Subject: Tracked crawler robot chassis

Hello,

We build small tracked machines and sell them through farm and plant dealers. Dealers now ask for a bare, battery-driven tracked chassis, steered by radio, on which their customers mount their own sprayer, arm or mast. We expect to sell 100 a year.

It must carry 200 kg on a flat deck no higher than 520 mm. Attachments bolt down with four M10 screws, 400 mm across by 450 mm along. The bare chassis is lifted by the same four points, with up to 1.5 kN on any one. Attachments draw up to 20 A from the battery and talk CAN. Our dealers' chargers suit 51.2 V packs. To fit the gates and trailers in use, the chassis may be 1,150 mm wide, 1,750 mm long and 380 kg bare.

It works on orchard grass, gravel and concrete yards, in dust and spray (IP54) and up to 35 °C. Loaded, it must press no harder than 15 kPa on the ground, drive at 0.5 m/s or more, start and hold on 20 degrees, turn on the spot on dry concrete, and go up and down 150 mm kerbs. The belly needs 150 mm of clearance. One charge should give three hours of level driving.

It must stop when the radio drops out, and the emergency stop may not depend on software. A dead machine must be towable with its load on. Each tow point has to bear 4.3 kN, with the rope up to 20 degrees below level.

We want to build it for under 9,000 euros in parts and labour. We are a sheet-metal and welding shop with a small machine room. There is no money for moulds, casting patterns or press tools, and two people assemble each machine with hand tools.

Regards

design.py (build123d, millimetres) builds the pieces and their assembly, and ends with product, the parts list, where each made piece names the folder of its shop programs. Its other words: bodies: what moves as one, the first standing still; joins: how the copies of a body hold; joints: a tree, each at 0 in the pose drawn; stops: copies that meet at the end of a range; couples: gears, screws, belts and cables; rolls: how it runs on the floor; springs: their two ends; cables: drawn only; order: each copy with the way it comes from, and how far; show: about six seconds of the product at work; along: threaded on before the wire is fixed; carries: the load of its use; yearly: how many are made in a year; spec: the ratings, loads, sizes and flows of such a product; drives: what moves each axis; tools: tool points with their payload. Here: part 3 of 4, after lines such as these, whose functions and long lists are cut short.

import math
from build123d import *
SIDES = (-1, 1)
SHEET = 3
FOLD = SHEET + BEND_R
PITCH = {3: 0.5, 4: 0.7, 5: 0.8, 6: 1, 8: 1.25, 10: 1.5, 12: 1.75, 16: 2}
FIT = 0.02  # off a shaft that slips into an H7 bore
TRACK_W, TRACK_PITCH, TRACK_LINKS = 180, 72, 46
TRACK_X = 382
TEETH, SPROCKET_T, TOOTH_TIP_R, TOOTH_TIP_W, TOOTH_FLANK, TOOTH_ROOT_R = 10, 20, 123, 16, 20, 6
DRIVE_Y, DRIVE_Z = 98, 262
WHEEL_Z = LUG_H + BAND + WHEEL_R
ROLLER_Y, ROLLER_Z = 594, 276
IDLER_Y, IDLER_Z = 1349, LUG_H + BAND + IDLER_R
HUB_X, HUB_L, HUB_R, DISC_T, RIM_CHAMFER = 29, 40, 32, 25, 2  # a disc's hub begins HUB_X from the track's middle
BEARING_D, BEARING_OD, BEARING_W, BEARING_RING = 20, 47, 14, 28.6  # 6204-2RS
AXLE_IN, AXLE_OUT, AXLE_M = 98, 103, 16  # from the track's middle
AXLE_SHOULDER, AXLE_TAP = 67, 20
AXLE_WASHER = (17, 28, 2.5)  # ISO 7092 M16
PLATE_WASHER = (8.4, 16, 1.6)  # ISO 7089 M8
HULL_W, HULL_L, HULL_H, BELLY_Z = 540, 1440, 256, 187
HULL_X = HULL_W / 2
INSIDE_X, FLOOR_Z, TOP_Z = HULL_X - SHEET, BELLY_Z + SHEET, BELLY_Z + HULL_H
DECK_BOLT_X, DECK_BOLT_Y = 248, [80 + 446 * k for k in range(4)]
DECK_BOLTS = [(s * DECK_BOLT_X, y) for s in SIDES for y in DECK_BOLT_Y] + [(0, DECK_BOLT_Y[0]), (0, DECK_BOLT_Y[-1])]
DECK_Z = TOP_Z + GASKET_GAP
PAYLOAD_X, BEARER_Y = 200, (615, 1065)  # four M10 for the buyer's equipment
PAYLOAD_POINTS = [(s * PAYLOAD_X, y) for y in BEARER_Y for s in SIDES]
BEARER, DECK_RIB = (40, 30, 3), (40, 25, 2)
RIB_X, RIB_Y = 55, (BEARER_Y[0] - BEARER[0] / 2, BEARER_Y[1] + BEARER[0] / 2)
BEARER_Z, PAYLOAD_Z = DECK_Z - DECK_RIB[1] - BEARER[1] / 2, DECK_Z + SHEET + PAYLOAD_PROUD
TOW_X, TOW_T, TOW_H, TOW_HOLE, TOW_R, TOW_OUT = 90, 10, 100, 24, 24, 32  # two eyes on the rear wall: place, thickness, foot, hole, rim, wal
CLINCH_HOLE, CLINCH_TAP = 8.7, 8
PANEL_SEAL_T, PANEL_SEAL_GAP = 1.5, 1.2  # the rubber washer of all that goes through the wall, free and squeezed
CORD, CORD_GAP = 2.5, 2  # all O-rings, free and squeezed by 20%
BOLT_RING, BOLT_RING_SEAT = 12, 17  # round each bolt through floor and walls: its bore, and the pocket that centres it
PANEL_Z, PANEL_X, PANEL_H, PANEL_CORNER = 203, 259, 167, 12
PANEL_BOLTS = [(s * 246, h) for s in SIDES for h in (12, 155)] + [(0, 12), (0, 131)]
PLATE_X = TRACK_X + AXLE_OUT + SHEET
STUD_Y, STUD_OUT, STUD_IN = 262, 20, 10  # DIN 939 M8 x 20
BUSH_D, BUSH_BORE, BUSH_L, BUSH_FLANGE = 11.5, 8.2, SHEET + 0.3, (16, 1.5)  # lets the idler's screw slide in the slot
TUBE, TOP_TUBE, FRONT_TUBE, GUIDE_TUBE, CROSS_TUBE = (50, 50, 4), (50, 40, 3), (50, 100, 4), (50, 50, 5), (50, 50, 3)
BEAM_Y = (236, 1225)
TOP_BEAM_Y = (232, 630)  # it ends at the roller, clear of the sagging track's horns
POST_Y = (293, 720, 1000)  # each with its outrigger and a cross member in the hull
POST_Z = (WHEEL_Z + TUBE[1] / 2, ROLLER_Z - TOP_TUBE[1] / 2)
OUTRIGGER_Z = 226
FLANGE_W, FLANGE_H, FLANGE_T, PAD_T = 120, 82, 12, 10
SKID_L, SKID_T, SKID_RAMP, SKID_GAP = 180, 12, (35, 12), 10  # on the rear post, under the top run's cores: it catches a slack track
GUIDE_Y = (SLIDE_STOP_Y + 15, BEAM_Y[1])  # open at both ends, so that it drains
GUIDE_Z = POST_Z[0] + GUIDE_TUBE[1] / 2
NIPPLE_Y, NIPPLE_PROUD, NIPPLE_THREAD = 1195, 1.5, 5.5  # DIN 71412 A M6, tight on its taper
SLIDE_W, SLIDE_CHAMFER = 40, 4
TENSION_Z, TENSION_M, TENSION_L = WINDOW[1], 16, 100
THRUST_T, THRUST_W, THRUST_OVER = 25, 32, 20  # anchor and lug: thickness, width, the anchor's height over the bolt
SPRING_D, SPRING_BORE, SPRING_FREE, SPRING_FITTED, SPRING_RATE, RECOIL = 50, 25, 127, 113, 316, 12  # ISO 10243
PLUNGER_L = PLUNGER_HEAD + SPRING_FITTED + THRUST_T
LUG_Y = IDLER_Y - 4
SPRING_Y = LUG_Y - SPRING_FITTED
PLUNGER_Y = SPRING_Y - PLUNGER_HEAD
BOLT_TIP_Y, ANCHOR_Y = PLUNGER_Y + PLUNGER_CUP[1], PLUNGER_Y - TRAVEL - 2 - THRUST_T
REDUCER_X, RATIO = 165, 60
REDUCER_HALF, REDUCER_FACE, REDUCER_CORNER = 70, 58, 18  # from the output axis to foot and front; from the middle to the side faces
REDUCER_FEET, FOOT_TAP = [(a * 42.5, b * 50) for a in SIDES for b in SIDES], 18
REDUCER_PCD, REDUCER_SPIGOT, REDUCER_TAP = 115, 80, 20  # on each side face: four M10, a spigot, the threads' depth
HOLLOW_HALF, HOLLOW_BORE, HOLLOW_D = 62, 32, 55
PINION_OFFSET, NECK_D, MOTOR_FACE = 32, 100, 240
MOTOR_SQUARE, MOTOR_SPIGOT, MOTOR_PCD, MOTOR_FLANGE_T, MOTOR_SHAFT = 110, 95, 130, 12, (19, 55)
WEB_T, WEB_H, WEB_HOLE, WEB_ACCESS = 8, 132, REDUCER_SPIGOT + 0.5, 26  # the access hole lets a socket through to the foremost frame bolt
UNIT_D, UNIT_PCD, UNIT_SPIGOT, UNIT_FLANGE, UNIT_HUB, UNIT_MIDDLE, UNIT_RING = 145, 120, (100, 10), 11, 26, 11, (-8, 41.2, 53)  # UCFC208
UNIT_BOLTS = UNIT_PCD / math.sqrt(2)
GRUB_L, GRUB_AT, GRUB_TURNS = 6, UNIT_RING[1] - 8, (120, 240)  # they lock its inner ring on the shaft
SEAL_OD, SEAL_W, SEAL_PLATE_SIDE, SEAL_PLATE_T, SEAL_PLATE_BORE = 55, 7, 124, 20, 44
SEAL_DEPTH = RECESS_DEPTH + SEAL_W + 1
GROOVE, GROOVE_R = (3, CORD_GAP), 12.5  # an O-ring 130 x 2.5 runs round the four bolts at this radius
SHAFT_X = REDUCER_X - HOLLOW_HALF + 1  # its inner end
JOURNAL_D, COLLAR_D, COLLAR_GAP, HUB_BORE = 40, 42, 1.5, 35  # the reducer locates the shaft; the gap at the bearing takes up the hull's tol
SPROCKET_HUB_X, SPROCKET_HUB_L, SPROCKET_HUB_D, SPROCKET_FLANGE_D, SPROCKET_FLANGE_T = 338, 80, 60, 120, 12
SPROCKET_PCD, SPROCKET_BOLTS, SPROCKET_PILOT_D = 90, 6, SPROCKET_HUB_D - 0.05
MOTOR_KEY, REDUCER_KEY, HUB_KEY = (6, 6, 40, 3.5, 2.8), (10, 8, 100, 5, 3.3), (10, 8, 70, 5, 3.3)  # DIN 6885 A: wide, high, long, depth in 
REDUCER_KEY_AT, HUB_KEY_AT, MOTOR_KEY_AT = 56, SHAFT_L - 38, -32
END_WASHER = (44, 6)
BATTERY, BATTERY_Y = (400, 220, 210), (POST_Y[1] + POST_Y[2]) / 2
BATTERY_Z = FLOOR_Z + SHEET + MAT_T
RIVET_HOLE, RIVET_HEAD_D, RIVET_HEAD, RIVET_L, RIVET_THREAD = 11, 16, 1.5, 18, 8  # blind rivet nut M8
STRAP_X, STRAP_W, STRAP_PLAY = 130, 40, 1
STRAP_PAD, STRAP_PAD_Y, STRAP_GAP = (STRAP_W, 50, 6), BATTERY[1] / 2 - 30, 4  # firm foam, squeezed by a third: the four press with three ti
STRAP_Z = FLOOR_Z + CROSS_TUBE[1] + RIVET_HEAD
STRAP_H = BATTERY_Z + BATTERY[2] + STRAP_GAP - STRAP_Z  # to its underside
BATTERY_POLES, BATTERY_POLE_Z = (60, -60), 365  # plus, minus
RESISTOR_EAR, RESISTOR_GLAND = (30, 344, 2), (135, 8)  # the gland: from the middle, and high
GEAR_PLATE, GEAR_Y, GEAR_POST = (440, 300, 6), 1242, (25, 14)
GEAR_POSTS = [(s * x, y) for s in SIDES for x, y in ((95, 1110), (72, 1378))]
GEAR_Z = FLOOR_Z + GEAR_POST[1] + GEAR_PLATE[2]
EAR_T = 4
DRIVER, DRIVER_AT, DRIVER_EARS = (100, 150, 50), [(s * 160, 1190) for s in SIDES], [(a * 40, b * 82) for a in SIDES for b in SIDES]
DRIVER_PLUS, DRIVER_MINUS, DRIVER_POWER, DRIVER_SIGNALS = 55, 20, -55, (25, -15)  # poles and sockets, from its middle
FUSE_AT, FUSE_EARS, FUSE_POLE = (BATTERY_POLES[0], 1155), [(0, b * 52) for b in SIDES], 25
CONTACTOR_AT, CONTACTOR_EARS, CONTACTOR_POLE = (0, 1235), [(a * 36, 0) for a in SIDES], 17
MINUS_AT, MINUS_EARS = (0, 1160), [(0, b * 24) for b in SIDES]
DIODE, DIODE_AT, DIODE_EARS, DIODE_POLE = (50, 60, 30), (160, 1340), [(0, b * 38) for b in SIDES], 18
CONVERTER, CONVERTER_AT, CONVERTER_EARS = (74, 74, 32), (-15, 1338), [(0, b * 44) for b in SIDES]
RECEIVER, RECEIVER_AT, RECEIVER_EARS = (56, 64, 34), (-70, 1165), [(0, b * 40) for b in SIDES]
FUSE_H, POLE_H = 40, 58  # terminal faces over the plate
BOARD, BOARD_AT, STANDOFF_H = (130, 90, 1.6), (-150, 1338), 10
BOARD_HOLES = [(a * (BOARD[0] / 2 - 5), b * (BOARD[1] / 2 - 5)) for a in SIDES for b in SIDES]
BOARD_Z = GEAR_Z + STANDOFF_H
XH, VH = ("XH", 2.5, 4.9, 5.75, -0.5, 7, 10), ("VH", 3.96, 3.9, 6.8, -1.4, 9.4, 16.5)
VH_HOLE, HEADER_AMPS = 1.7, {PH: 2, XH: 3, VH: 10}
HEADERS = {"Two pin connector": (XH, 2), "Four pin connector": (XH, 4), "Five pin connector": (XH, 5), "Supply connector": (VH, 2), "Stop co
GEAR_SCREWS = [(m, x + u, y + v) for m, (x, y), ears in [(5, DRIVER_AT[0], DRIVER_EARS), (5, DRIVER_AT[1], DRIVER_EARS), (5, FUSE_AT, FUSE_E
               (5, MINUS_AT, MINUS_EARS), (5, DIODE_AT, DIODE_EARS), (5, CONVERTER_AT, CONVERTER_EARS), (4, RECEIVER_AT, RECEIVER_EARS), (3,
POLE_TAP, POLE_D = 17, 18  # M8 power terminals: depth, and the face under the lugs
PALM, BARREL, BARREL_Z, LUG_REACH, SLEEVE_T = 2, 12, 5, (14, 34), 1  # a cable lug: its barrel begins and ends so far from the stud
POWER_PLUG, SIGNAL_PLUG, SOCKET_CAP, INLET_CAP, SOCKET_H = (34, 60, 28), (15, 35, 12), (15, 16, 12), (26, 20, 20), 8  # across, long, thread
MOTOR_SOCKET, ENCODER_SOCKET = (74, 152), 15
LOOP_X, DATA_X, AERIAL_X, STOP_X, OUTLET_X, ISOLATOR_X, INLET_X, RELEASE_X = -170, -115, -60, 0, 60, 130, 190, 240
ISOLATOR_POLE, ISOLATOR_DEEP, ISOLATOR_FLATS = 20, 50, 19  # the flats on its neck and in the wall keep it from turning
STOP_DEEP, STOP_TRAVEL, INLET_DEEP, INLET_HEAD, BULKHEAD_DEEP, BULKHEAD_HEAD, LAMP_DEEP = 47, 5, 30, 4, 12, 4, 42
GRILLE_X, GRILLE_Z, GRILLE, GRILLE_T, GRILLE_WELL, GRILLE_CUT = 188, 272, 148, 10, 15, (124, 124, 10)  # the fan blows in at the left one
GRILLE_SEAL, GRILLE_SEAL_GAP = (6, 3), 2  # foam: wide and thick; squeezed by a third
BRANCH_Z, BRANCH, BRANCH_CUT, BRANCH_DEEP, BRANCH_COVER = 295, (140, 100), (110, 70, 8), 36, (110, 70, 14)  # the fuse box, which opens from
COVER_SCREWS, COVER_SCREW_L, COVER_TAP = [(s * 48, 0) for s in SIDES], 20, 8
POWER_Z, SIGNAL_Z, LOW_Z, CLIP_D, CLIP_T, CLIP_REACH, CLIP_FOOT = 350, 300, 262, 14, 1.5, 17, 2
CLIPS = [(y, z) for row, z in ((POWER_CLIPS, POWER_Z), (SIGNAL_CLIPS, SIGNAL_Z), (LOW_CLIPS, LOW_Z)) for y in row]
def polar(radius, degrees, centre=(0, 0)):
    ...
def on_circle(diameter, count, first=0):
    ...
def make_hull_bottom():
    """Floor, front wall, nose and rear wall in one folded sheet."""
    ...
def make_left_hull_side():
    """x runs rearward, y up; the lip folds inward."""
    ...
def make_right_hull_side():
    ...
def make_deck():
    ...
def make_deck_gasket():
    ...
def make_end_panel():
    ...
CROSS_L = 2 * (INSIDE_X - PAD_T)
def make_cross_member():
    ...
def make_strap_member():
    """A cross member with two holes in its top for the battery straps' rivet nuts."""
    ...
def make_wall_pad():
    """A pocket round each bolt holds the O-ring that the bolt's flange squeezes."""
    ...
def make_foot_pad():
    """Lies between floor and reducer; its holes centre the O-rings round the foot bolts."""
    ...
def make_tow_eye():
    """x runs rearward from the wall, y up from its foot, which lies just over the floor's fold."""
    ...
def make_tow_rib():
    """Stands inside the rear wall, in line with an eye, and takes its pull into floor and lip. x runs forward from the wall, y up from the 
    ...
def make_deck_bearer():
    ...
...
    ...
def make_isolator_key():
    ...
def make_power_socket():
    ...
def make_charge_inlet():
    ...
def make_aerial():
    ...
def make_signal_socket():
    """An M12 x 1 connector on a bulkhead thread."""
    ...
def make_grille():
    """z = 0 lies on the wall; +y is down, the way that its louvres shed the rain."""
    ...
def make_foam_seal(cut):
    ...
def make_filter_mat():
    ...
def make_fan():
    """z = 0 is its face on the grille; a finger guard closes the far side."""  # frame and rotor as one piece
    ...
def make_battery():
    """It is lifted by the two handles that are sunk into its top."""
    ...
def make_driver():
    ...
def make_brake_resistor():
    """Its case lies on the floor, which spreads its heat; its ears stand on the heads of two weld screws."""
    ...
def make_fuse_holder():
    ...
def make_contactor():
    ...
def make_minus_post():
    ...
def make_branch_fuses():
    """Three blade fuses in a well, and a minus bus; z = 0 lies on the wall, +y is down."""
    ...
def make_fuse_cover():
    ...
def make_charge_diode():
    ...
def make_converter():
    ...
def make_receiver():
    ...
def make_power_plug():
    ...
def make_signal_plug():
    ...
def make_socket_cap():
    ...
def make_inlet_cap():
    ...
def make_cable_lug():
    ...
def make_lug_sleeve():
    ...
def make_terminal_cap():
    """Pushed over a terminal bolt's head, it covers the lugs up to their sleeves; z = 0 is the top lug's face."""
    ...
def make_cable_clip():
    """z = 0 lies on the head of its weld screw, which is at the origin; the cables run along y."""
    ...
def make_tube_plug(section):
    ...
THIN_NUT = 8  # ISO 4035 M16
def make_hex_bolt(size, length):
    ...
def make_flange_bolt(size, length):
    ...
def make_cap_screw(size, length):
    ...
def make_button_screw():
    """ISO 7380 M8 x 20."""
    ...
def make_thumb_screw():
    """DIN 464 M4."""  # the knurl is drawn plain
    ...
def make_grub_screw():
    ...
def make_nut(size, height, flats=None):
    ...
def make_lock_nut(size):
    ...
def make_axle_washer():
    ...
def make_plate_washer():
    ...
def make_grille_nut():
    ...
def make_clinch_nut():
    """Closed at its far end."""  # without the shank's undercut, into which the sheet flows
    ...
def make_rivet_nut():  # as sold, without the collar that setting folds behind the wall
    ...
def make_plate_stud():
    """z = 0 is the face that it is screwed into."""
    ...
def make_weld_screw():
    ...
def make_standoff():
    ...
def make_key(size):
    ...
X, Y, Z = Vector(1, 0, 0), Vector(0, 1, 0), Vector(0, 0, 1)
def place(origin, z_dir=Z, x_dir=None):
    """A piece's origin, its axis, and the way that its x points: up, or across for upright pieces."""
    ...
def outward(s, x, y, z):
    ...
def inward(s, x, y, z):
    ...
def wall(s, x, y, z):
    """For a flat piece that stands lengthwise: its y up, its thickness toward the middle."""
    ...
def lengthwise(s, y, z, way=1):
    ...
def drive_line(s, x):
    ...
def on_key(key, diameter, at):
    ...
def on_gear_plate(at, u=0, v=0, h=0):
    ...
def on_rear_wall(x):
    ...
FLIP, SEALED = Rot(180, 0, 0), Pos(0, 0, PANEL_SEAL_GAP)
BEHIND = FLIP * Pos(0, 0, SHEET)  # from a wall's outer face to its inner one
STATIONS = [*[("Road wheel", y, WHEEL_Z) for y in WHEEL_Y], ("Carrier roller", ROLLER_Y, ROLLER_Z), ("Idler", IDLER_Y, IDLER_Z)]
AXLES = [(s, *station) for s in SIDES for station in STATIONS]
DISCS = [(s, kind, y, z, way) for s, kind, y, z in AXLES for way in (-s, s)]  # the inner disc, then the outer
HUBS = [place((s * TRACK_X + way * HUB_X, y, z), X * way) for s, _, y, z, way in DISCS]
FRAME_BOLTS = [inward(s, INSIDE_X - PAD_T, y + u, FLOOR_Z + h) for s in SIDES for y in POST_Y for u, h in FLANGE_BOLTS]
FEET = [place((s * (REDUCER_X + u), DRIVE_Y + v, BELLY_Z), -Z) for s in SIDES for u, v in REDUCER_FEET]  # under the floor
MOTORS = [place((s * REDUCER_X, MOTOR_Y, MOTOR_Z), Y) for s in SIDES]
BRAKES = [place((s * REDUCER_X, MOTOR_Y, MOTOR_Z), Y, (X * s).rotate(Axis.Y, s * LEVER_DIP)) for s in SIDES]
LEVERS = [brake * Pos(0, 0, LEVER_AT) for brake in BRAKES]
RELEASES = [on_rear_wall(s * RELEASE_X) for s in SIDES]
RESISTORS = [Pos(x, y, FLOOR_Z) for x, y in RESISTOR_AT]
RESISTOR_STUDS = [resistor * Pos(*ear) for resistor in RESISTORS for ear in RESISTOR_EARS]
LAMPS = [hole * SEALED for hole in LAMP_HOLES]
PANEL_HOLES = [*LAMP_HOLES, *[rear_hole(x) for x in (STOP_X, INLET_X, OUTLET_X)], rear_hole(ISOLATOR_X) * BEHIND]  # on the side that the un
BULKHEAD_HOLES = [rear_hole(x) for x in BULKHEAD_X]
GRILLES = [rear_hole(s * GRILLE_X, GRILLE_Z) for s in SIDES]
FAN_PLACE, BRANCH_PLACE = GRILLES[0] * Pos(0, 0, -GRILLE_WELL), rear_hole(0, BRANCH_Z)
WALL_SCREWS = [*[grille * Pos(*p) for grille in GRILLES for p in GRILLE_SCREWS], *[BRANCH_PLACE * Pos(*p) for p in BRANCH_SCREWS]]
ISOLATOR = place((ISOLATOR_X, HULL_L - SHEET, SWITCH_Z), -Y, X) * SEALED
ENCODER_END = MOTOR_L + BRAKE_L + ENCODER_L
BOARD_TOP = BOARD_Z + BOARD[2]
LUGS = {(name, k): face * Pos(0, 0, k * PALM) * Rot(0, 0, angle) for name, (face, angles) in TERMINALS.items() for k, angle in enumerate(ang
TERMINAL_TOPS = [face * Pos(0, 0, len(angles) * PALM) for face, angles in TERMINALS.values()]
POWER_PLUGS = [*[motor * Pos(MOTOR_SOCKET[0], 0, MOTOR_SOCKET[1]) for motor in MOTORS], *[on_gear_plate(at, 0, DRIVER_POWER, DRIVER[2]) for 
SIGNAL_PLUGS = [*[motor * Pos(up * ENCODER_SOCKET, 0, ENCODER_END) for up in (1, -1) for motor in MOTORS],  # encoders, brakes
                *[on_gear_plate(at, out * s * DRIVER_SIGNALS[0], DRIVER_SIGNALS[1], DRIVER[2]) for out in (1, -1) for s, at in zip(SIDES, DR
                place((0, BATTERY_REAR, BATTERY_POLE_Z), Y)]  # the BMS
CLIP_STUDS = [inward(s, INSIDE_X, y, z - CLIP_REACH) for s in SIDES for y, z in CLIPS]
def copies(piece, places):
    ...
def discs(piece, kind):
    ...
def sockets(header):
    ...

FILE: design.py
if __name__ == "__main__":
    BEARING_PLACES = [hub * Pos(0, 0, z) for hub in HUBS for z in (0, HUB_L - BEARING_W)]
    assembly = Compound(children=[
        Pos(0, 0, BELLY_Z) * make_hull_bottom(),  # Hull bottom-1
        wall(-1, HULL_X, 0, BELLY_Z) * make_left_hull_side(),  # Left hull side-1
        wall(1, HULL_X, 0, BELLY_Z) * make_right_hull_side(),  # Right hull side-1
        place((-CROSS_L / 2, POST_Y[0], FLOOR_Z + CROSS_TUBE[1] / 2), X) * make_cross_member(),  # Cross member-1
        *copies(make_strap_member(), [place((-CROSS_L / 2, y, FLOOR_Z + CROSS_TUBE[1] / 2), X) for y in POST_Y[1:]]),  # Strap member
        *copies(make_wall_pad(), [wall(s, INSIDE_X, y, FLOOR_Z) for s in SIDES for y in POST_Y]),  # Wall pad
        *copies(make_deck_bearer(), [place((-INSIDE_X, y, BEARER_Z), X, Y) for y in BEARER_Y]),  # Deck bearer
        *copies(make_payload_boss(), [Pos(x, y, PAYLOAD_Z) for x, y in PAYLOAD_POINTS]),  # Payload boss
        *copies(make_boss_seal(), [Pos(x, y, TOP_Z) for x, y in PAYLOAD_POINTS]),  # Boss seal
        *copies(make_reducer_web(), [place((s * (REDUCER_X - REDUCER_FACE - WEB_T / 2) - WEB_T / 2, 0, FLOOR_Z), X, Y) for s in SIDES]),  # Reducer web
        *copies(make_foot_pad(), [Pos(s * REDUCER_X, DRIVE_Y, FLOOR_Z) for s in SIDES]),  # Foot pad
        *copies(make_tow_eye(), [place((s * TOW_X - TOW_T / 2, HULL_L, BELLY_Z + FOLD), X, Y) for s in SIDES]),  # Tow eye
        *copies(make_tow_rib(), [place((s * TOW_X + SHEET / 2, HULL_L - SHEET, FLOOR_Z), -X, -Y) for s in SIDES]),  # Tow rib
        Pos(0, BATTERY_Y, FLOOR_Z) * make_battery_tray(),  # Battery tray-1
        *copies(make_plate_post(), [Pos(x, y, FLOOR_Z) for x, y in GEAR_POSTS]),  # Plate post
        *copies(make_weld_screw(), CLIP_STUDS + RESISTOR_STUDS),  # Weld screw
        *copies(make_clinch_nut(), [place((x, SHEET, PANEL_Z + h), Y) for x, h in PANEL_BOLTS]),  # Clinch nut
        *copies(make_grille_nut(), [hole * BEHIND for hole in WALL_SCREWS]),  # Grille nut
        *copies(make_lip_boss(), [Pos(x, y, DECK_Z) for x, y in DECK_BOLTS]),  # Lip boss
        *copies(make_rivet_nut(), [Pos(s * STRAP_X, y, STRAP_Z - RIVET_HEAD) for s in SIDES for y in POST_Y[1:]]),  # Strap rivet nut
        Pos(0, 0, TOP_Z) * make_deck_gasket(),  # Deck gasket-1
        Pos(0, 0, DECK_Z) * make_deck(),  # Deck-1
        *copies(make_deck_rib(), [place((s * RIB_X, RIB_Y[0], DECK_Z - DECK_RIB[1] / 2), Y, X) for s in SIDES]),  # Deck rib
        *copies(make_flange_bolt(6, 12), [Pos(x, y, DECK_Z + SHEET) for x, y in DECK_BOLTS]),  # Deck bolt
        place((0, 0, PANEL_Z), -Y, X) * make_end_panel(),  # End panel-1
        *copies(make_hex_bolt(6, 12), [place((x, -SHEET, PANEL_Z + h), -Y) for x, h in PANEL_BOLTS]),  # Panel bolt
        *copies(make_lamp_body(), LAMPS),  # Lamp body
        *copies(make_lamp_lens(), LAMPS),  # Lamp lens
        *copies(make_panel_seal(), PANEL_HOLES),  # Panel seal
        *copies(make_panel_nut(), [hole * BEHIND for hole in PANEL_HOLES]),  # Panel nut

        *copies(make_wheel_beam(), [lengthwise(s, BEAM_Y[0], WHEEL_Z) for s in SIDES]),  # Wheel beam
        *copies(make_top_beam(), [lengthwise(s, TOP_BEAM_Y[0], ROLLER_Z) for s in SIDES]),  # Top beam
        *copies(make_front_post(), [Pos(s * TRACK_X, POST_Y[0], POST_Z[0]) for s in SIDES]),  # Front post
        *copies(make_post(), [Pos(s * TRACK_X, y, POST_Z[0]) for s in SIDES for y in POST_Y[1:]]),  # Post
        *copies(make_outrigger(), [outward(s, HULL_X + FLANGE_T, y, OUTRIGGER_Z) for s in SIDES for y in POST_Y]),  # Outrigger
        *copies(make_frame_flange(), [wall(s, HULL_X + FLANGE_T, y, FLOOR_Z) for s in SIDES for y in POST_Y]),  # Frame flange
        *copies(make_bolt_o_ring(), [seat * Pos(0, 0, -CORD_GAP / 2) for seat in FRAME_BOLTS]),  # Frame O-ring
        *copies(make_flange_bolt(10, 25), FRAME_BOLTS),  # Frame bolt
        *copies(make_axle_sleeve(), [outward(s, TRACK_X - HUB_X, y, z) for s, kind, y, z in AXLES if kind != "Idler"]),  # Axle sleeve
        *copies(make_plate_pillar(), [outward(s, TRACK_X, STUD_Y, ROLLER_Z) for s in SIDES]),  # Plate pillar
        *copies(make_plate_stud(), [outward(s, TRACK_X + AXLE_OUT, STUD_Y, ROLLER_Z) for s in SIDES]),  # Plate stud
        *copies(make_tube_plug(TUBE), [where for s in SIDES for where in (lengthwise(s, BEAM_Y[1], WHEEL_Z), Pos(s * TRACK_X, POST_Y[1], POST_Z[1]))]),  # Tube plug
        *copies(make_tube_plug(TOP_TUBE), [lengthwise(s, y, ROLLER_Z, way) for s in SIDES for y, way in zip(TOP_BEAM_Y, SIDES)]),  # Top beam plug

        *copies(make_post_cap(), [where for s in SIDES for where in (Pos(s * TRACK_X, POST_Y[2], POST_Z[1]), lengthwise(s, BEAM_Y[0], WHEEL_Z, -1))]),  # Post cap
        *copies(make_track_skid(), [place((s * TRACK_X - SKID_T / 2, POST_Y[2], POST_Z[1] + SHEET), X, Y) for s in SIDES]),  # Track skid
        *copies(make_front_skid(), [place((s * TRACK_X - SKID_T / 2, 0, 0), X, Y) for s in SIDES]),  # Front skid
        *copies(make_wear_strip(), [Pos(s * TRACK_X, 0, WHEEL_Z - TUBE[1] / 2 - SHEET) for s in SIDES]),  # Wear strip
        *copies(make_guide_tube(), [place((s * TRACK_X, GUIDE_Y[0], GUIDE_Z), Y, X * s) for s in SIDES]),  # Guide tube
        *copies(make_grease_nipple(), [outward(s, TRACK_X + GUIDE_TUBE[0] / 2 + NIPPLE_PROUD, NIPPLE_Y, GUIDE_Z) for s in SIDES]),  # Grease nipple
        *copies(make_tension_anchor(), [lengthwise(s, ANCHOR_Y + THRUST_T, TENSION_Z, -1) for s in SIDES]),  # Tension anchor
        *copies(make_idler_slide(), [place((s * TRACK_X, IDLER_Y, IDLER_Z), X, Y) for s in SIDES]),  # Idler slide
        *copies(make_slide_lug(), [lengthwise(s, LUG_Y + THRUST_T, TENSION_Z, -1) for s in SIDES]),  # Slide lug
        *copies(make_spring_plunger(), [lengthwise(s, PLUNGER_Y, TENSION_Z) for s in SIDES]),  # Spring plunger
        *copies(make_recoil_spring(), [lengthwise(s, SPRING_Y, TENSION_Z) for s in SIDES]),  # Recoil spring
        *copies(make_hex_bolt(TENSION_M, TENSION_L), [lengthwise(s, BOLT_TIP_Y - TENSION_L, TENSION_Z, -1) for s in SIDES]),  # Tension bolt
        *copies(make_nut(TENSION_M, THIN_NUT), [lengthwise(s, ANCHOR_Y, TENSION_Z, -1) for s in SIDES]),  # Tension nut
        *copies(make_idler_spacer(), [place((s * TRACK_X + way * SLIDE_W / 2, IDLER_Y, IDLER_Z), X * way) for s in SIDES for way in (-s, s)]),  # Idler spacer
        *copies(make_axle(), [outward(s, TRACK_X, y, z) for s, _, y, z in AXLES]),  # Axle
        *discs(make_road_wheel(), "Road wheel"),  # Road wheel
        *discs(make_carrier_roller(), "Carrier roller"),  # Carrier roller
        *discs(make_idler(), "Idler"),  # Idler
        *copies(make_wheel_hub(), HUBS),  # Wheel hub
        *copies(make_bearing_outer_ring(), BEARING_PLACES),  # Bearing outer ring
        *copies(make_bearing_inner_ring(), BEARING_PLACES),  # Bearing inner ring
        *copies(make_bearing_spacer(), [hub * Pos(0, 0, BEARING_W) for hub in HUBS]),  # Bearing spacer
        *copies(make_axle_washer(), [hub * Pos(0, 0, HUB_L) for hub in HUBS[::2]]),  # Axle washer
        *copies(make_lock_nut(AXLE_M), [hub * Pos(0, 0, HUB_L + AXLE_WASHER[2]) for hub in HUBS[::2]]),  # Axle nut
        *copies(make_track(), [place((s * TRACK_X, 0, 0), X, Y) for s in SIDES]),  # Track
        wall(-1, PLATE_X, 0, 0) * make_left_side_plate(),  # Left side plate-1
        wall(1, PLATE_X, 0, 0) * make_right_side_plate(),  # Right side plate-1
        *copies(make_slot_bush(), [outward(s, TRACK_X + AXLE_OUT, IDLER_Y, IDLER_Z) for s in SIDES]),  # Slot bush
        *copies(make_plate_washer(), [outward(s, PLATE_X, y, z) for s in SIDES for y, z in [*[station[1:] for station in STATIONS[:-1]], (STUD_Y, ROLLER_Z)]]),  # Plate washer
        *copies(make_cap_screw(8, 20), [outward(s, TRACK_X + AXLE_OUT + BUSH_L + BUSH_FLANGE[1] if kind == "Idler" else PLATE_X + PLATE_WASHER[2], y, z) for s, kind, y, z in AXLES]),  # Plate screw
        *copies(make_lock_nut(8), [outward(s, PLATE_X + PLATE_WASHER[2], STUD_Y, ROLLER_Z) for s in SIDES]),  # Stud nut

        *copies(make_reducer_case(), [Pos(s * REDUCER_X, DRIVE_Y, DRIVE_Z) for s in SIDES]),  # Reducer case
        *copies(make_reducer_wheel(), [drive_line(s, REDUCER_X) for s in SIDES]),  # Reducer wheel
        *copies(make_reducer_pinion(), MOTORS),  # Reducer pinion
        *copies(make_motor_case(), MOTORS),  # Motor case
        *copies(make_motor_rotor(), MOTORS),  # Motor rotor
        *copies(make_motor_brake(), BRAKES),  # Motor brake
        *copies(make_brake_lever(), LEVERS),  # Brake lever
        *copies(make_motor_encoder(), MOTORS),  # Motor encoder
        *copies(make_key(MOTOR_KEY), [motor * on_key(MOTOR_KEY, MOTOR_SHAFT[0], MOTOR_KEY_AT) for motor in MOTORS]),  # Motor key
        *copies(make_cap_screw(8, 25), [motor * Pos(*p, MOTOR_FLANGE_T) for motor in MOTORS for p in on_circle(MOTOR_PCD, 4, 45)]),  # Motor screw
        *copies(make_bolt_o_ring(), [foot * BEHIND * Pos(0, 0, CORD_GAP / 2) for foot in FEET]),  # Foot O-ring
        *copies(make_button_screw(), FEET),  # Foot bolt
        *copies(make_flange_bolt(10, 25), [inward(s, REDUCER_X - REDUCER_FACE - WEB_T, DRIVE_Y + u, DRIVE_Z + v) for s in SIDES for u, v in on_circle(REDUCER_PCD, 4, 45)]),  # Web bolt
        *copies(make_seal_plate(), [outward(s, INSIDE_X - SEAL_PLATE_T, DRIVE_Y, DRIVE_Z) for s in SIDES]),  # Seal plate
        *copies(make_shaft_seal(), [outward(s, INSIDE_X - SEAL_DEPTH, DRIVE_Y, DRIVE_Z) for s in SIDES]),  # Shaft seal
        *copies(make_plate_o_ring(), [outward(s, INSIDE_X - GROOVE[1] / 2, DRIVE_Y, DRIVE_Z) for s in SIDES]),  # Plate O-ring
        *copies(make_unit_housing(), [outward(s, HULL_X, DRIVE_Y, DRIVE_Z) * Rot(0, 0, 180) for s in SIDES]),  # Flange bearing housing
        *copies(make_unit_outer_ring(), [outward(s, HULL_X, DRIVE_Y, DRIVE_Z) for s in SIDES]),  # Flange bearing outer ring
        *copies(make_unit_inner_ring(), [drive_line(s, HULL_X) for s in SIDES]),  # Flange bearing inner ring
        *copies(make_grub_screw(), [drive_line(s, HULL_X) * Rot(0, 0, turn) * Pos((JOURNAL_D - FIT) / 2 + GRUB_L, 0, GRUB_AT) * Rot(0, 90, 0) for s in SIDES for turn in GRUB_TURNS]),  # Grub screw
        *copies(make_flange_bolt(12, 30), [outward(s, HULL_X + UNIT_FLANGE, DRIVE_Y + a * UNIT_BOLTS / 2, DRIVE_Z + b * UNIT_BOLTS / 2) for s in SIDES for a in SIDES for b in SIDES]),  # Bearing bolt
        *copies(make_drive_shaft(), [drive_line(s, SHAFT_X) for s in SIDES]),  # Drive shaft
        *copies(make_key(REDUCER_KEY), [drive_line(s, SHAFT_X) * on_key(REDUCER_KEY, HOLLOW_BORE, REDUCER_KEY_AT) for s in SIDES]),  # Reducer key
        *copies(make_key(HUB_KEY), [drive_line(s, SHAFT_X) * on_key(HUB_KEY, HUB_BORE, HUB_KEY_AT) for s in SIDES]),  # Hub key
        *copies(make_sprocket_hub(), [drive_line(s, SPROCKET_HUB_X) for s in SIDES]),  # Sprocket hub
        *copies(make_sprocket(), [drive_line(s, TRACK_X - SPROCKET_T / 2) for s in SIDES]),  # Sprocket
        *copies(make_cap_screw(10, 30), [drive_line(s, TRACK_X + SPROCKET_T / 2) * Pos(*p) for s in SIDES for p in on_circle(SPROCKET_PCD, SPROCKET_BOLTS)]),  # Sprocket screw
        *copies(make_end_washer(), SHAFT_ENDS := [where for s in SIDES for where in (drive_line(s, REDUCER_X - HOLLOW_HALF) * FLIP, drive_line(s, SPROCKET_HUB_X + SPROCKET_HUB_L),
                                                                                           lengthwise(s, PLUNGER_Y + PLUNGER_L, TENSION_Z))]),  # End washer
        *copies(make_flange_bolt(10, 25), [end * Pos(0, 0, END_WASHER[1]) for end in SHAFT_ENDS]),  # End bolt

        Pos(0, BATTERY_Y, FLOOR_Z + SHEET) * make_battery_mat(),  # Battery mat-1
        Pos(0, BATTERY_Y, BATTERY_Z) * make_battery(),  # Battery-1
        *copies(make_battery_strap(), [Pos(s * STRAP_X, BATTERY_Y, STRAP_Z) for s in SIDES]),  # Battery strap
        *copies(make_strap_pad(), [Pos(s * STRAP_X, BATTERY_Y + b * STRAP_PAD_Y, STRAP_Z + STRAP_H - STRAP_PAD[2]) for s in SIDES for b in SIDES]),  # Strap pad
        *copies(make_flange_bolt(8, 25), [Pos(s * STRAP_X, y, STRAP_Z + SHEET) for s in SIDES for y in POST_Y[1:]]),  # Strap bolt
        Pos(0, GEAR_Y, GEAR_Z - GEAR_PLATE[2]) * make_equipment_plate(),  # Equipment plate-1
        *copies(make_cap_screw(6, 16), [Pos(x, y, GEAR_Z) for x, y in GEAR_POSTS]),  # Post screw
        *copies(make_driver(), [on_gear_plate(at) for at in DRIVER_AT]),  # Motor driver
        *copies(make_brake_resistor(), RESISTORS),  # Brake resistor
        *copies(make_lock_nut(6), [stud * Pos(0, 0, CLIP_FOOT + RESISTOR_EAR[2]) for stud in RESISTOR_STUDS]),  # Resistor nut
        on_gear_plate(FUSE_AT) * make_fuse_holder(),  # Main fuse-1
        on_gear_plate(CONTACTOR_AT) * make_contactor(),  # Contactor-1
        on_gear_plate(MINUS_AT) * make_minus_post(),  # Minus post-1
        on_gear_plate(DIODE_AT) * make_charge_diode(),  # Charge diode-1
        on_gear_plate(CONVERTER_AT) * make_converter(),  # Converter-1
        on_gear_plate(RECEIVER_AT) * make_receiver(),  # Receiver-1
        *copies(make_cap_screw(5, 10), [Pos(x, y, GEAR_Z + EAR_T) for m, x, y in GEAR_SCREWS if m == 5]),  # Unit screw
        *copies(make_cap_screw(4, 10), [Pos(x, y, GEAR_Z + EAR_T) for m, x, y in GEAR_SCREWS if m == 4]),  # Receiver screw
        *copies(make_standoff(), [on_gear_plate(BOARD_AT, u, v) for u, v in BOARD_HOLES]),  # Standoff
        Pos(*BOARD_AT, BOARD_Z) * make_control_board(),  # Control board-1
        *copies(make_cap_screw(3, 6), [Pos(BOARD_AT[0] + u, BOARD_AT[1] + v, BOARD_TOP) for u, v in BOARD_HOLES]),  # Board screw
        *sockets("Two pin connector"),  # Two pin connector
        *sockets("Four pin connector"),  # Four pin connector
        *sockets("Five pin connector"),  # Five pin connector
        *sockets("Supply connector"),  # Supply connector
        *sockets("Stop connector"),  # Stop connector
        *sockets("Bus connector"),  # Bus connector
        on_rear_wall(STOP_X) * make_stop_body(),  # Stop button body-1
        on_rear_wall(STOP_X) * make_stop_head(),  # Stop button head-1
        on_rear_wall(STOP_X) * make_stop_contacts(),  # Stop button contacts-1
        ISOLATOR * make_isolator_body(),  # Isolator body-1
        ISOLATOR * make_isolator_key(),  # Isolator key-1
        on_rear_wall(INLET_X) * make_charge_inlet(),  # Charge inlet-1
        on_rear_wall(INLET_X) * Pos(0, 0, INLET_HEAD) * make_inlet_cap(),  # Inlet cap-1
        on_rear_wall(OUTLET_X) * make_power_socket(),  # Payload socket-1
        on_rear_wall(AERIAL_X) * make_aerial(),  # Aerial-1
        on_rear_wall(DATA_X) * make_signal_socket(),  # Signal socket-1
        on_rear_wall(LOOP_X) * make_signal_socket(),  # Loop socket-1
        on_rear_wall(DATA_X) * Pos(0, 0, BULKHEAD_HEAD) * make_socket_cap(),  # Socket cap-1
        on_rear_wall(LOOP_X) * Pos(0, 0, BULKHEAD_HEAD) * make_signal_plug(),  # Bridging plug-1
        *copies(make_release_guide(), RELEASES),  # Release guide
        *copies(make_release_handle(), RELEASES),  # Release handle
        *copies(make_bulkhead_seal(), BULKHEAD_HOLES),  # Bulkhead seal
        *copies(make_nut(12, 6, 18), [hole * BEHIND for hole in BULKHEAD_HOLES]),  # Bulkhead nut
        *copies(make_grille(), GRILLES),  # Grille
        *copies(make_foam_seal(GRILLE_CUT), [grille * Pos(0, 0, GRILLE_SEAL_GAP - GRILLE_SEAL[1]) for grille in GRILLES]),  # Grille seal
        *copies(make_filter_mat(), GRILLES),  # Filter mat
        FAN_PLACE * make_fan(),  # Fan-1
        BRANCH_PLACE * make_branch_fuses(),  # Branch fuses-1
        BRANCH_PLACE * Pos(0, 0, GRILLE_T) * make_fuse_cover(),  # Fuse cover-1
        *copies(make_thumb_screw(), [BRANCH_PLACE * Pos(u, v, GRILLE_T + BRANCH_COVER[2]) for u, v in COVER_SCREWS]),  # Cover screw
        BRANCH_PLACE * Pos(0, 0, GRILLE_SEAL_GAP - GRILLE_SEAL[1]) * make_foam_seal(BRANCH_CUT),  # Fuse box seal-1
        *copies(make_cap_screw(4, 16), [hole * Pos(0, 0, GRILLE_T) for hole in WALL_SCREWS]),  # Grille screw
        *copies(make_cable_lug(), LUGS.values()),  # Cable lug
        *copies(make_lug_sleeve(), [lug * Pos(LUG_REACH[0], 0, BARREL_Z) * Rot(0, 90, 0) for lug in LUGS.values()]),  # Lug sleeve
        *copies(make_flange_bolt(8, 16), TERMINAL_TOPS),  # Terminal bolt
        *copies(make_terminal_cap(), TERMINAL_TOPS),  # Terminal cap
        *copies(make_power_plug(), POWER_PLUGS),  # Power plug
        *copies(make_signal_plug(), SIGNAL_PLUGS),  # Signal plug
        *copies(make_cable_clip(), [stud * Pos(0, 0, CLIP_FOOT) for stud in CLIP_STUDS]),  # Cable clip
        *copies(make_lock_nut(6), [stud * Pos(0, 0, CLIP_FOOT + 2 * CLIP_T) for stud in CLIP_STUDS]),  # Clip nut
    ])


# ---------------------------------------------------------------- the product

NAME = {-1: "left", 1: "right"}


def named(piece, count, first=1):
    return [f"{piece}-{k}" for k in range(first, first + count)]


def of_side(s, piece, count=1):
    """The copies of a piece that belong to one side, which has count of them."""
    return named(piece, count, 1 + count * (s > 0))


def one(s, piece):
    return of_side(s, piece)[0]


def put(what, way, travel):
    return {"put": [what] if isinstance(what, str) else what, "from": list(way), "travel": travel}


def put_by(what, *path):
    return {"put": [what] if isinstance(what, str) else what, "path": [list(move) for move in path]}


def group(name, first, *steps):
    return {"group": name, "steps": [{"put": [first] if isinstance(first, str) else first}, *steps]}


def made(name, material, finish):
    return {name: {"folder": name.lower().replace(" ", "_"), "material": material, "finish": finish}}


def unit(name, material, finish, grams, *threads):
    return {"bought": name, "material": material, "finish": finish, "grams": grams, **({"threads": list(threads)} if threads else {})}


def thread(male, size, start, end, pitch=None):
    return {"male": male, "d": size, "pitch": pitch or PITCH[size], "from": list(start), "to": list(end)}


def poles(places, height):
    return [thread(False, 8, (x, y, height), (x, y, height - POLE_TAP)) for x, y in places]


def socket_thread(plug, foot, way=Z):
    return thread(True, plug[2], foot, Vector(foot) + way * SOCKET_H, 1)


def flange_bolt(size, length, grams, coat=", with locking and sealing patch"):
    return unit(f"hex flange bolt M{size} x {length}, class 8.8, zinc plated, DIN 6921{coat}", "zinc steel", "zinc steel", grams, thread(True, size, (0, 0, 0), (0, 0, -length)))


def key(size, grams):
    return unit(f"parallel key DIN6885 A {size[0]} x {size[1]} x {size[2]}, steel C45", "steel C45", "bright steel", grams)


STEEL, BLACK, YELLOW = "mild steel S235", "#2b2c2e paint", "#f2b822 paint"
REDUCER = "right-angle planetary and hypoid gearbox reducer, frame 140, 60 to 1, hollow shaft 32, 110 servo flange, 280 N m rated, 420 peak, 560 at a stop, 10 kN radial"
MOTOR = "brushless servo motor 110 frame, 48 V 1.5 kW 3000 rpm, with 24 V 8 N m spring brake, its self-returning release lever and that lever's switch, Hall sensors, encoder and thermistor"
FLANGE_BEARING = "piloted four-bolt flange bearing UCFC208, bore 40, sealed, with grease nipple"
LAMP = "signal lamp 22 mm, LED, 24 V AC/DC, red, metal bezel"
STOP = "latching mushroom emergency stop switch, 22 mm hole, 2 NC contacts 10 A"
ISOLATOR_SWITCH = "battery isolator switch 60 V 200 A, 22 mm panel hole with two flats, M8 terminals"
FILTER_FAN = "filter fan 148 mm with outlet filter, 24 V 8 W, 60 m3/h through both mats, IP54"
INSULATED_LUG = "insulated crimp cable lug 16 mm2, M8"
RELEASE = "turn-to-lock T-handle with its 5 mm pull cable, sealed, M12 x 1.5 bulkhead"
FUSE_BOX = "sealed panel fuse box with cover and minus bus, three blade fuses 80 V: 10 A, 30 A, 30 A"
PIECES = {}
for name in ("Hull bottom", "Left hull side", "Right hull side", "Cross member", "Strap member", "Wall pad", "Deck bearer", "Lip boss", "Payload boss", "Reducer web", "Foot pad", "Tow eye", "Tow rib",
             "Battery tray", "Plate post", "Deck", "Deck rib", "Top beam", "Front post", "Post cap", "Track skid", "Frame flange", "Axle sleeve", "Plate pillar",
             "Front skid", "Wear strip", "Guide tube", "Tension anchor", "Wheel hub"):
    PIECES |= made(name, STEEL, BLACK)
for name in ("Wheel beam", "Post", "Outrigger"):  # sawn from one stock of S355J2H tube: they carry the overhung, unsprung idler
    PIECES |= made(name, "structural steel S355", BLACK)
for name in ("End panel", "Left side plate", "Right side plate"):
    PIECES |= made(name, STEEL, YELLOW)
for name in ("Idler slide", "Slide lug", "Seal plate", "Battery strap"):
    PIECES |= made(name, STEEL, "zinc steel")
for name in ("Bearing spacer", "Idler spacer", "Slot bush", "End washer"):
    PIECES |= made(name, "free-cutting steel 11SMnPb30", "zinc steel")
for name in ("Road wheel", "Carrier roller", "Idler"):
    PIECES |= made(name, "PA6", "black plastic")
for name in ("Deck gasket", "Boss seal", "Strap pad"):
    PIECES |= made(name, "foam", "black rubber")  # closed-cell EPDM
PIECES |= made("Battery mat", "rubber EPDM", "black rubber") | made("Axle", "alloy steel 42CrMo4", "zinc steel") | made("Drive shaft", "alloy steel 42CrMo4", "blackened steel")
PIECES |= made("Sprocket hub", "steel C45", "zinc steel") | made("Spring plunger", "steel C45", "zinc steel") | made("Sprocket", "wear steel 450 HB", BLACK)
PIECES |= made("Equipment plate", "aluminium 5052-H32", "aluminium") | made("Control board", "FR4", "green plastic")
PIECES["Tension anchor"]["threads"] = [thread(False, TENSION_M, (0, 0, 0), (0, 0, THRUST_T))]
PIECES["Plate pillar"]["threads"] = [thread(False, 8, (0, 0, AXLE_OUT), (0, 0, AXLE_OUT - AXLE_TAP))]
PIECES |= {
    "Track": unit(f"rubber track belt {TRACK_W} x {TRACK_PITCH} x {TRACK_LINKS}, steel cores and cords", "rubber", "black rubber", 23000),
    "Recoil spring": unit(f"die spring ISO 10243, extra heavy, {SPRING_D} x {SPRING_BORE}, free length {SPRING_FREE}, {SPRING_RATE} N/mm", "spring steel", "yellow paint", 950),
    "Grease nipple": unit("grease nipple M6, DIN 71412 A, straight", "zinc steel", "zinc steel", 3.1, thread(True, 6, (0, 0, 0), (0, 0, -NIPPLE_THREAD))),
    "Reducer case": unit(REDUCER, "aluminium A356", "dark grey paint", 8400,
                         *[thread(False, 10, (s * REDUCER_FACE, u, v), (s * (REDUCER_FACE - REDUCER_TAP), u, v)) for s in SIDES for u, v in on_circle(REDUCER_PCD, 4, 45)],
                         *[thread(False, 8, (u, v, -REDUCER_HALF), (u, v, FOOT_TAP - REDUCER_HALF)) for u, v in REDUCER_FEET],
                         *[thread(False, 8, (u, MOTOR_FACE, PINION_OFFSET + v), (u, MOTOR_FACE - MOTOR_FLANGE_T - 4, PINION_OFFSET + v)) for u, v in on_circle(MOTOR_PCD, 4, 45)]),
    "Reducer wheel": unit(REDUCER, "case-hardening steel 16MnCr5", "bright steel", 3400),
    "Reducer pinion": unit(REDUCER, "case-hardening steel 16MnCr5", "bright steel", 3200),
    "Motor case": unit(MOTOR, "aluminium 6063-T6", "black paint", 4800, socket_thread(POWER_PLUG, (MOTOR_SOCKET[0], 0, MOTOR_SOCKET[1]))),
    "Motor rotor": unit(MOTOR, "steel C45", "bright steel", 2400),
    "Motor brake": unit(MOTOR, "steel C45", "dark grey paint", 1500),
    "Brake lever": unit(MOTOR, "zinc steel", "zinc steel", 60),
    "Release guide": unit(RELEASE, "brass C360", "nickel", 25, thread(True, 12, (0, 0, 0), (0, 0, -BULKHEAD_DEEP), 1.5)),
    "Release handle": unit(RELEASE, "zinc steel", "red plastic", 40),
    "Motor encoder": unit(MOTOR, "aluminium A380", "black paint", 200, *[socket_thread(SIGNAL_PLUG, (s * ENCODER_SOCKET, 0, ENCODER_END)) for s in SIDES]),
    "Flange bearing housing": unit(FLANGE_BEARING, "cast iron", BLACK, 1360),
    "Flange bearing outer ring": unit(FLANGE_BEARING, "bearing steel 100Cr6", "bright steel", 340),
    "Flange bearing inner ring": unit(FLANGE_BEARING, "bearing steel 100Cr6", "bright steel", 300,
                                      *[thread(False, 8, (*polar(UNIT_RING[2] / 2, turn), GRUB_AT), (*polar(JOURNAL_D / 2, turn), GRUB_AT), 1) for turn in GRUB_TURNS]),
    "Shaft seal": unit(f"rotary shaft seal {JOURNAL_D} x {SEAL_OD} x {SEAL_W}, type AS, nbr", "rubber", "black rubber", 17),
    "Grub screw": unit(f"cup point grub screw M8 x 1 x {GRUB_L}, with locking patch", "alloy steel 42CrMo4", "blackened steel", 1.5, thread(True, 8, (0, 0, 0), (0, 0, -GRUB_L), 1)),
    "Plate O-ring": unit(f"O-ring, bore 130, cord {CORD}, nbr", "rubber NBR", "black rubber", 2.6),
    **{name: {"bought": f"ORING {BOLT_RING}x{CORD}"} for name in ("Foot O-ring", "Frame O-ring")},
    "Panel seal": unit(f"sealing washer 22 x 29 x {PANEL_SEAL_T}, EPDM", "rubber EPDM", "black rubber", 0.5),
    "Bulkhead seal": unit(f"sealing washer 12 x 17 x {PANEL_SEAL_T}, EPDM", "rubber EPDM", "black rubber", 0.2),
    "Bearing outer ring": {"bought": "BEARING 6204"},  # the sealed kind, 2RS
    "Bearing inner ring": {"bought": "BEARING 6204"},
    "Motor key": key(MOTOR_KEY, 11), "Reducer key": key(REDUCER_KEY, 61), "Hub key": key(HUB_KEY, 42),
    "Lamp body": unit(LAMP, "zinc", "#6f7275 paint", 25, thread(True, 22, (0, 0, 0), (0, 0, -27), 1.5)),
    "Lamp lens": unit(LAMP, "PC", "#f04a4a plastic", 3),
    "Panel nut": unit("panel nut M22 x 1.5", "PA6", "black plastic", 2, thread(False, 22, (0, 0, 0), (0, 0, 5), 1.5)),
    "Stop button body": unit(STOP, "PA6", "yellow plastic", 14, thread(True, 22, (0, 0, -13), (0, 0, 0), 1.5)),
    "Stop button head": unit(STOP, "PA6", "red plastic", 14),
    "Stop button contacts": unit(STOP, "PA6", "grey plastic", 28),
    "Isolator body": unit(ISOLATOR_SWITCH, "PA6-GF30", "black plastic", 220, thread(True, 22, (0, 0, 0), (0, 0, -SHEET - 14), 1.5), *poles([(s * ISOLATOR_POLE, 0) for s in SIDES], ISOLATOR_DEEP - SHEET)),
    "Isolator key": unit(ISOLATOR_SWITCH, "PA6-GF30", "red plastic", 15),
    "Charge inlet": unit("sealed panel socket, 22 mm, 2 pins 60 V 30 A and 4 pilot pins 5 A", "PA6", "black plastic", 35, thread(True, 22, (0, 0, 0), (0, 0, -16), 1.5), socket_thread(INLET_CAP, (0, 0, INLET_HEAD))),
    "Inlet cap": unit("tethered sealing cap that bridges two pairs of pilot pins", "PA6", "yellow plastic", 10, thread(False, INLET_CAP[2], (0, 0, 1), (0, 0, SOCKET_H), 1)),
    "Payload socket": unit("sealed panel socket with cap, 22 mm, 2 pins, 60 V 30 A, keyed unlike the charge inlet", "PA6", "black plastic", 35, thread(True, 22, (0, 0, 0), (0, 0, -16), 1.5)),

    **{name: unit(f"sealed panel connector M12, {code}-coded, 5 pins, 60 V 4 A, M12 x 1.5 bulkhead", "brass C360", "nickel", 16, thread(True, 12, (0, 0, 0), (0, 0, -BULKHEAD_DEEP), 1.5),
                  socket_thread(SIGNAL_PLUG, (0, 0, BULKHEAD_HEAD))) for name, code in (("Signal socket", "A"), ("Loop socket", "B"))},  # neither takes the other's plug
    "Socket cap": unit("sealing cap for connector M12", "PA6", "black plastic", 2, thread(False, SOCKET_CAP[2], (0, 0, 1), (0, 0, SOCKET_H), 1)),
    "Bridging plug": unit("bridging plug M12, B-coded, for two stop loops", "TPU", "yellow plastic", 12, thread(False, SIGNAL_PLUG[2], (0, 0, 1), (0, 0, SOCKET_H), 1)),
    "Aerial": unit("stub aerial 2.4 GHz, M12 x 1.5 bulkhead", "ASA", "black plastic", 30, thread(True, 12, (0, 0, 0), (0, 0, -BULKHEAD_DEEP), 1.5)),
    "Grille": unit(FILTER_FAN, "ABS", "black plastic", 130), "Grille seal": unit(FILTER_FAN, "foam", "black rubber", 2), "Filter mat": unit(FILTER_FAN, "foam", "dark grey plastic", 6),
    "Fan": unit(FILTER_FAN, "PBT-GF30", "black plastic", 260),
    "Battery": unit("LiFePO4 battery pack 51.2 V 50 Ah, 150 A peak, with BMS protection, RS-485, thermistors and two handles", "steel DC01", "#27496d paint", 26000,
                    socket_thread(SIGNAL_PLUG, (0, BATTERY[1] / 2, BATTERY_POLE_Z - BATTERY_Z), Y),
                    *[thread(False, 8, (x, BATTERY[1] / 2 + SOCKET_H, BATTERY_POLE_Z - BATTERY_Z), (x, BATTERY[1] / 2 + SOCKET_H - POLE_TAP, BATTERY_POLE_Z - BATTERY_Z)) for x in BATTERY_POLES]),
    "Motor driver": unit("brushless motor driver for 48 V packs, 72 V at most, 40 A, 60 A peak, with 40 A brake chopper, 24 V enable input and RS-485", "aluminium 6063-T6", "aluminium", 1100,
                         *poles([(0, DRIVER_PLUS), (0, DRIVER_MINUS)], POLE_H), socket_thread(POWER_PLUG, (0, DRIVER_POWER, DRIVER[2])),
                         *[socket_thread(SIGNAL_PLUG, (s * DRIVER_SIGNALS[0], DRIVER_SIGNALS[1], DRIVER[2])) for s in SIDES]),
    "Brake resistor": unit("aluminium-housed brake resistor 1.5 ohm 500 W, with thermal switch", "aluminium 6063-T6", "aluminium", 900),
    "Main fuse": unit("bolt-down fuse 100 A 70 V in its holder, M8 terminals", "PA6-GF30", "black plastic", 130, *poles([(0, s * FUSE_POLE) for s in SIDES], FUSE_H)),
    "Contactor": unit("sealed DC contactor 150 A, 24 V coil, with mirror contact and precharge resistor", "PBT-GF30", "grey plastic", 400, *poles([(0, s * CONTACTOR_POLE) for s in SIDES], POLE_H)),
    "Minus post": unit("insulated terminal post M8, 250 A", "PA6-GF30", "black plastic", 70, *poles([(0, 0)], POLE_H)),
    "Branch fuses": unit(FUSE_BOX, "PA6-GF30", "black plastic", 240, *[thread(False, 4, (u, v, GRILLE_T), (u, v, GRILLE_T - COVER_TAP)) for u, v in COVER_SCREWS]),
    "Fuse cover": unit(FUSE_BOX, "PA6-GF30", "black plastic", 50), "Fuse box seal": unit(FUSE_BOX, "foam", "black rubber", 1),
    "Cover screw": unit(f"knurled thumb screw M4 x {COVER_SCREW_L}, zinc plated, DIN 464", "zinc steel", "zinc steel", 9, thread(True, 4, (0, 0, 0), (0, 0, -COVER_SCREW_L))),
    "Charge diode": unit("ideal diode module 80 V 50 A, potted, M8 terminals", "aluminium A380", "aluminium", 180, *poles([(0, s * DIODE_POLE) for s in SIDES], POLE_H)),
    "Converter": unit("DC-DC converter 48 V to 24 V 5 A, input 36 to 72 V, potted, with input fuse", "aluminium A380", "aluminium", 300),
    "Receiver": unit("industrial radio control receiver 2.4 GHz, 24 V, with two monitored stop relays 6 A and three 5 V pulse outputs", "ABS", "black plastic", 140),
    "Power plug": unit("keyed power plug size 28, 80 A, with cable clamp", "zinc", "zinc steel", 110, thread(False, POWER_PLUG[2], (0, 0, 1), (0, 0, SOCKET_H), 1)),
    "Signal plug": unit("keyed signal plug M12", "TPU", "black plastic", 15, thread(False, SIGNAL_PLUG[2], (0, 0, 1), (0, 0, SOCKET_H), 1)),
    **{name: unit(f"keyed header with plug JST {series[0]}, {pins} pins, {HEADER_AMPS[series]} A", "PA6", "white plastic", 3 if series is VH else 1) for name, (series, pins) in HEADERS.items()},
    "Cable lug": unit(INSULATED_LUG, "copper", "tin", 12), "Lug sleeve": unit(INSULATED_LUG, "PA6", "blue plastic", 1),
    "Terminal cap": unit("push-on insulating cap for M8 terminal bolts", "rubber EPDM", "black rubber", 4),
    "Cable clip": unit("nylon P-clip 14 mm, M6", "PA6", "black plastic", 2),
    "Tube plug": unit("ribbed plug for tube 50 x 50 x 4", "LDPE", "black plastic", 14),
    "Top beam plug": unit("ribbed plug for tube 50 x 40 x 3", "LDPE", "black plastic", 12),
    "Weld screw": unit("projection weld screw M6 x 12, head 14, projections on top, steel 4.8", STEEL, "bright steel", 4.5, thread(True, 6, (0, 0, CLIP_FOOT + 1), (0, 0, CLIP_FOOT + 12))),
    "Standoff": unit("brass board pillar M3 x 10, stud 6 long", "brass C360", "brass", 2, thread(True, 3, (0, 0, 0), (0, 0, -6)), thread(False, 3, (0, 0, STANDOFF_H), (0, 0, STANDOFF_H - 6))),
    "Strap rivet nut": unit("blind rivet nut M8, flat head, sheet 0.5-3, steel", "zinc steel", "zinc steel", 6.7, thread(False, 8, (0, 0, RIVET_HEAD - RIVET_L + RIVET_THREAD), (0, 0, RIVET_HEAD - RIVET_L))),
    "Clinch nut": unit("blind self-clinching nut M6, closed end, unplated steel", STEEL, "bright steel", 3.5, thread(False, 6, (0, 0, -0.9), (0, 0, CLINCH_TAP))),
    "Plate stud": unit(f"stud M8 x {STUD_OUT}, class 8.8, zinc plated, DIN 939", "zinc steel", "zinc steel", 10, thread(True, 8, (0, 0, -STUD_IN), (0, 0, STUD_OUT))),
    "Deck bolt": flange_bolt(6, 12, 6), "Web bolt": flange_bolt(10, 25, 28), "Strap bolt": flange_bolt(8, 25, 17), "Frame bolt": flange_bolt(10, 25, 28), "End bolt": flange_bolt(10, 25, 28),
    "Bearing bolt": flange_bolt(12, 30, 48), "Terminal bolt": flange_bolt(8, 16, 13, ", serrated"),
    "Axle washer": unit("small plain washer ISO 7092 M16", "zinc steel", "zinc steel", 8),
    # The cap screws, foot bolts and panel bolts go in with medium-strength thread locker.
    "Plate screw": {"bought": "ISO4762 M8x20", "finish": "zinc steel"},
    **{name: {"bought": size} for name, size in {
        "Panel bolt": "ISO4017 M6x12", "Tension bolt": f"ISO4017 M{TENSION_M}x{TENSION_L}", "Tension nut": f"ISO4035 M{TENSION_M}", "Axle nut": f"ISO7040 M{AXLE_M}", "Stud nut": "ISO7040 M8",
        "Foot bolt": "ISO7380 M8x20", "Plate washer": "ISO7089 M8", "Clip nut": "ISO7040 M6", "Resistor nut": "ISO7040 M6", "Bulkhead nut": "ISO4035 M12x1.5", "Motor screw": "ISO4762 M8x25",
        "Sprocket screw": "ISO4762 M10x30", "Post screw": "ISO4762 M6x16", "Unit screw": "ISO4762 M5x10", "Receiver screw": "ISO4762 M4x10", "Board screw": "ISO4762 M3x6",
        "Grille screw": "ISO4762 M4x16", "Grille nut": "CLINCH M4"}.items()},
}

BODIES, JOINS, JOINTS, COUPLES, STOPS, SPRINGS, ORDER = {"hull": ["Hull bottom-1"]}, [], [], [], [], [], []
HULL, HULL_SIDE, SIDE_PLATE = "Hull bottom-1", {-1: "Left hull side-1", 1: "Right hull side-1"}, {-1: "Left side plate-1", 1: "Right side plate-1"}
MEMBERS = ["Cross member-1", *named("Strap member", 2)]
DISC_NAMES = [f"{kind}-{sum(other[1] == kind for other in DISCS[:k + 1])}" for k, (_, kind, *_) in enumerate(DISCS)]


def join(how, *pairs):
    JOINS.extend([a, b, how] for a, b in pairs)


# Clinch nuts, bosses and weld screws go on while the sheets are open. The hull is then MIG welded, its webs set by a gauge that stands for the reducers, and coated.
# Its outer seams, and those round pads and bosses, run without a break and fill the relief slits, which are drawn open
LIP_BOSSES = {sheet: [f"Lip boss-{k + 1}" for k, (x, y) in enumerate(DECK_BOLTS) if (HULL_SIDE[1 if x > 0 else -1] if y in DECK_BOLT_Y[1:-1] else HULL) == sheet] for sheet in (HULL, *HULL_SIDE.values())}
FLOOR_STUDS = named("Weld screw", len(RESISTOR_STUDS), len(CLIP_STUDS) + 1)
join("weld", *[(HULL, other) for other in (*HULL_SIDE.values(), *MEMBERS, *named("Reducer web", 2), *named("Foot pad", 2), *named("Tow eye", 2), *named("Tow rib", 2), "Battery tray-1",
                                           *named("Plate post", 4), *FLOOR_STUDS)])
join("weld", *[(MEMBERS[0], web) for web in named("Reducer web", 2)], *[(sheet, boss) for sheet, bosses in LIP_BOSSES.items() for boss in bosses],
     *[(f"Deck bearer-{k // 2 + 1}", f"Payload boss-{k + 1}") for k in range(4)], *[("Deck-1", rib) for rib in named("Deck rib", 2)])
for s in SIDES:
    join("weld", *zip(MEMBERS, of_side(s, "Wall pad", 3)), *[(HULL, pad) for pad in of_side(s, "Wall pad", 3)],
         *[(HULL_SIDE[s], other) for other in (*of_side(s, "Wall pad", 3), *named("Deck bearer", 2), *of_side(s, "Weld screw", len(CLIPS)))])
join("press", *[(HULL, nut) for nut in named("Clinch nut", len(PANEL_BOLTS)) + named("Grille nut", len(WALL_SCREWS))])
join("crimp", *zip(MEMBERS[1:] * 2, named("Strap rivet nut", 4)))
join("glue", *[(sheet, "Deck gasket-1") for sheet in LIP_BOSSES], *zip(named("Payload boss", 4), named("Boss seal", 4)), ("Battery tray-1", "Battery mat-1"),
     *[(f"Battery strap-{k // 2 + 1}", f"Strap pad-{k + 1}") for k in range(4)])  # self-adhesive
ORDER += [{"put": [HULL]}, put(named("Clinch nut", len(PANEL_BOLTS)), Y, 15), put(named("Grille nut", len(WALL_SCREWS)), -Y, 15), put(FLOOR_STUDS, Z, 30), put(LIP_BOSSES[HULL], -Z, 25),
          put(named("Tow eye", 2), Y, 30), put(named("Tow rib", 2), -Y, 45), put(MEMBERS, Z, 280), put_by(named("Reducer web", 2) + named("Foot pad", 2), Z * 55, Y * 110, Z * 220),
          put(["Battery tray-1", *named("Plate post", 4)], Z, 280)]
for s in SIDES:
    ORDER += [put(of_side(s, "Wall pad", 3), X * s, 30), group(f"{NAME[s]} wall", HULL_SIDE[s], put(of_side(s, "Weld screw", len(CLIPS)), X * -s, 45), put(LIP_BOSSES[HULL_SIDE[s]], -Z, 25))]
ORDER += [put("@left wall", -X, 60), put(named("Deck bearer", 2), X, 560), put("@right wall", X, 60), put(named("Payload boss", 4), Z, 40), put(named("Strap rivet nut", 4), Z, 30)]
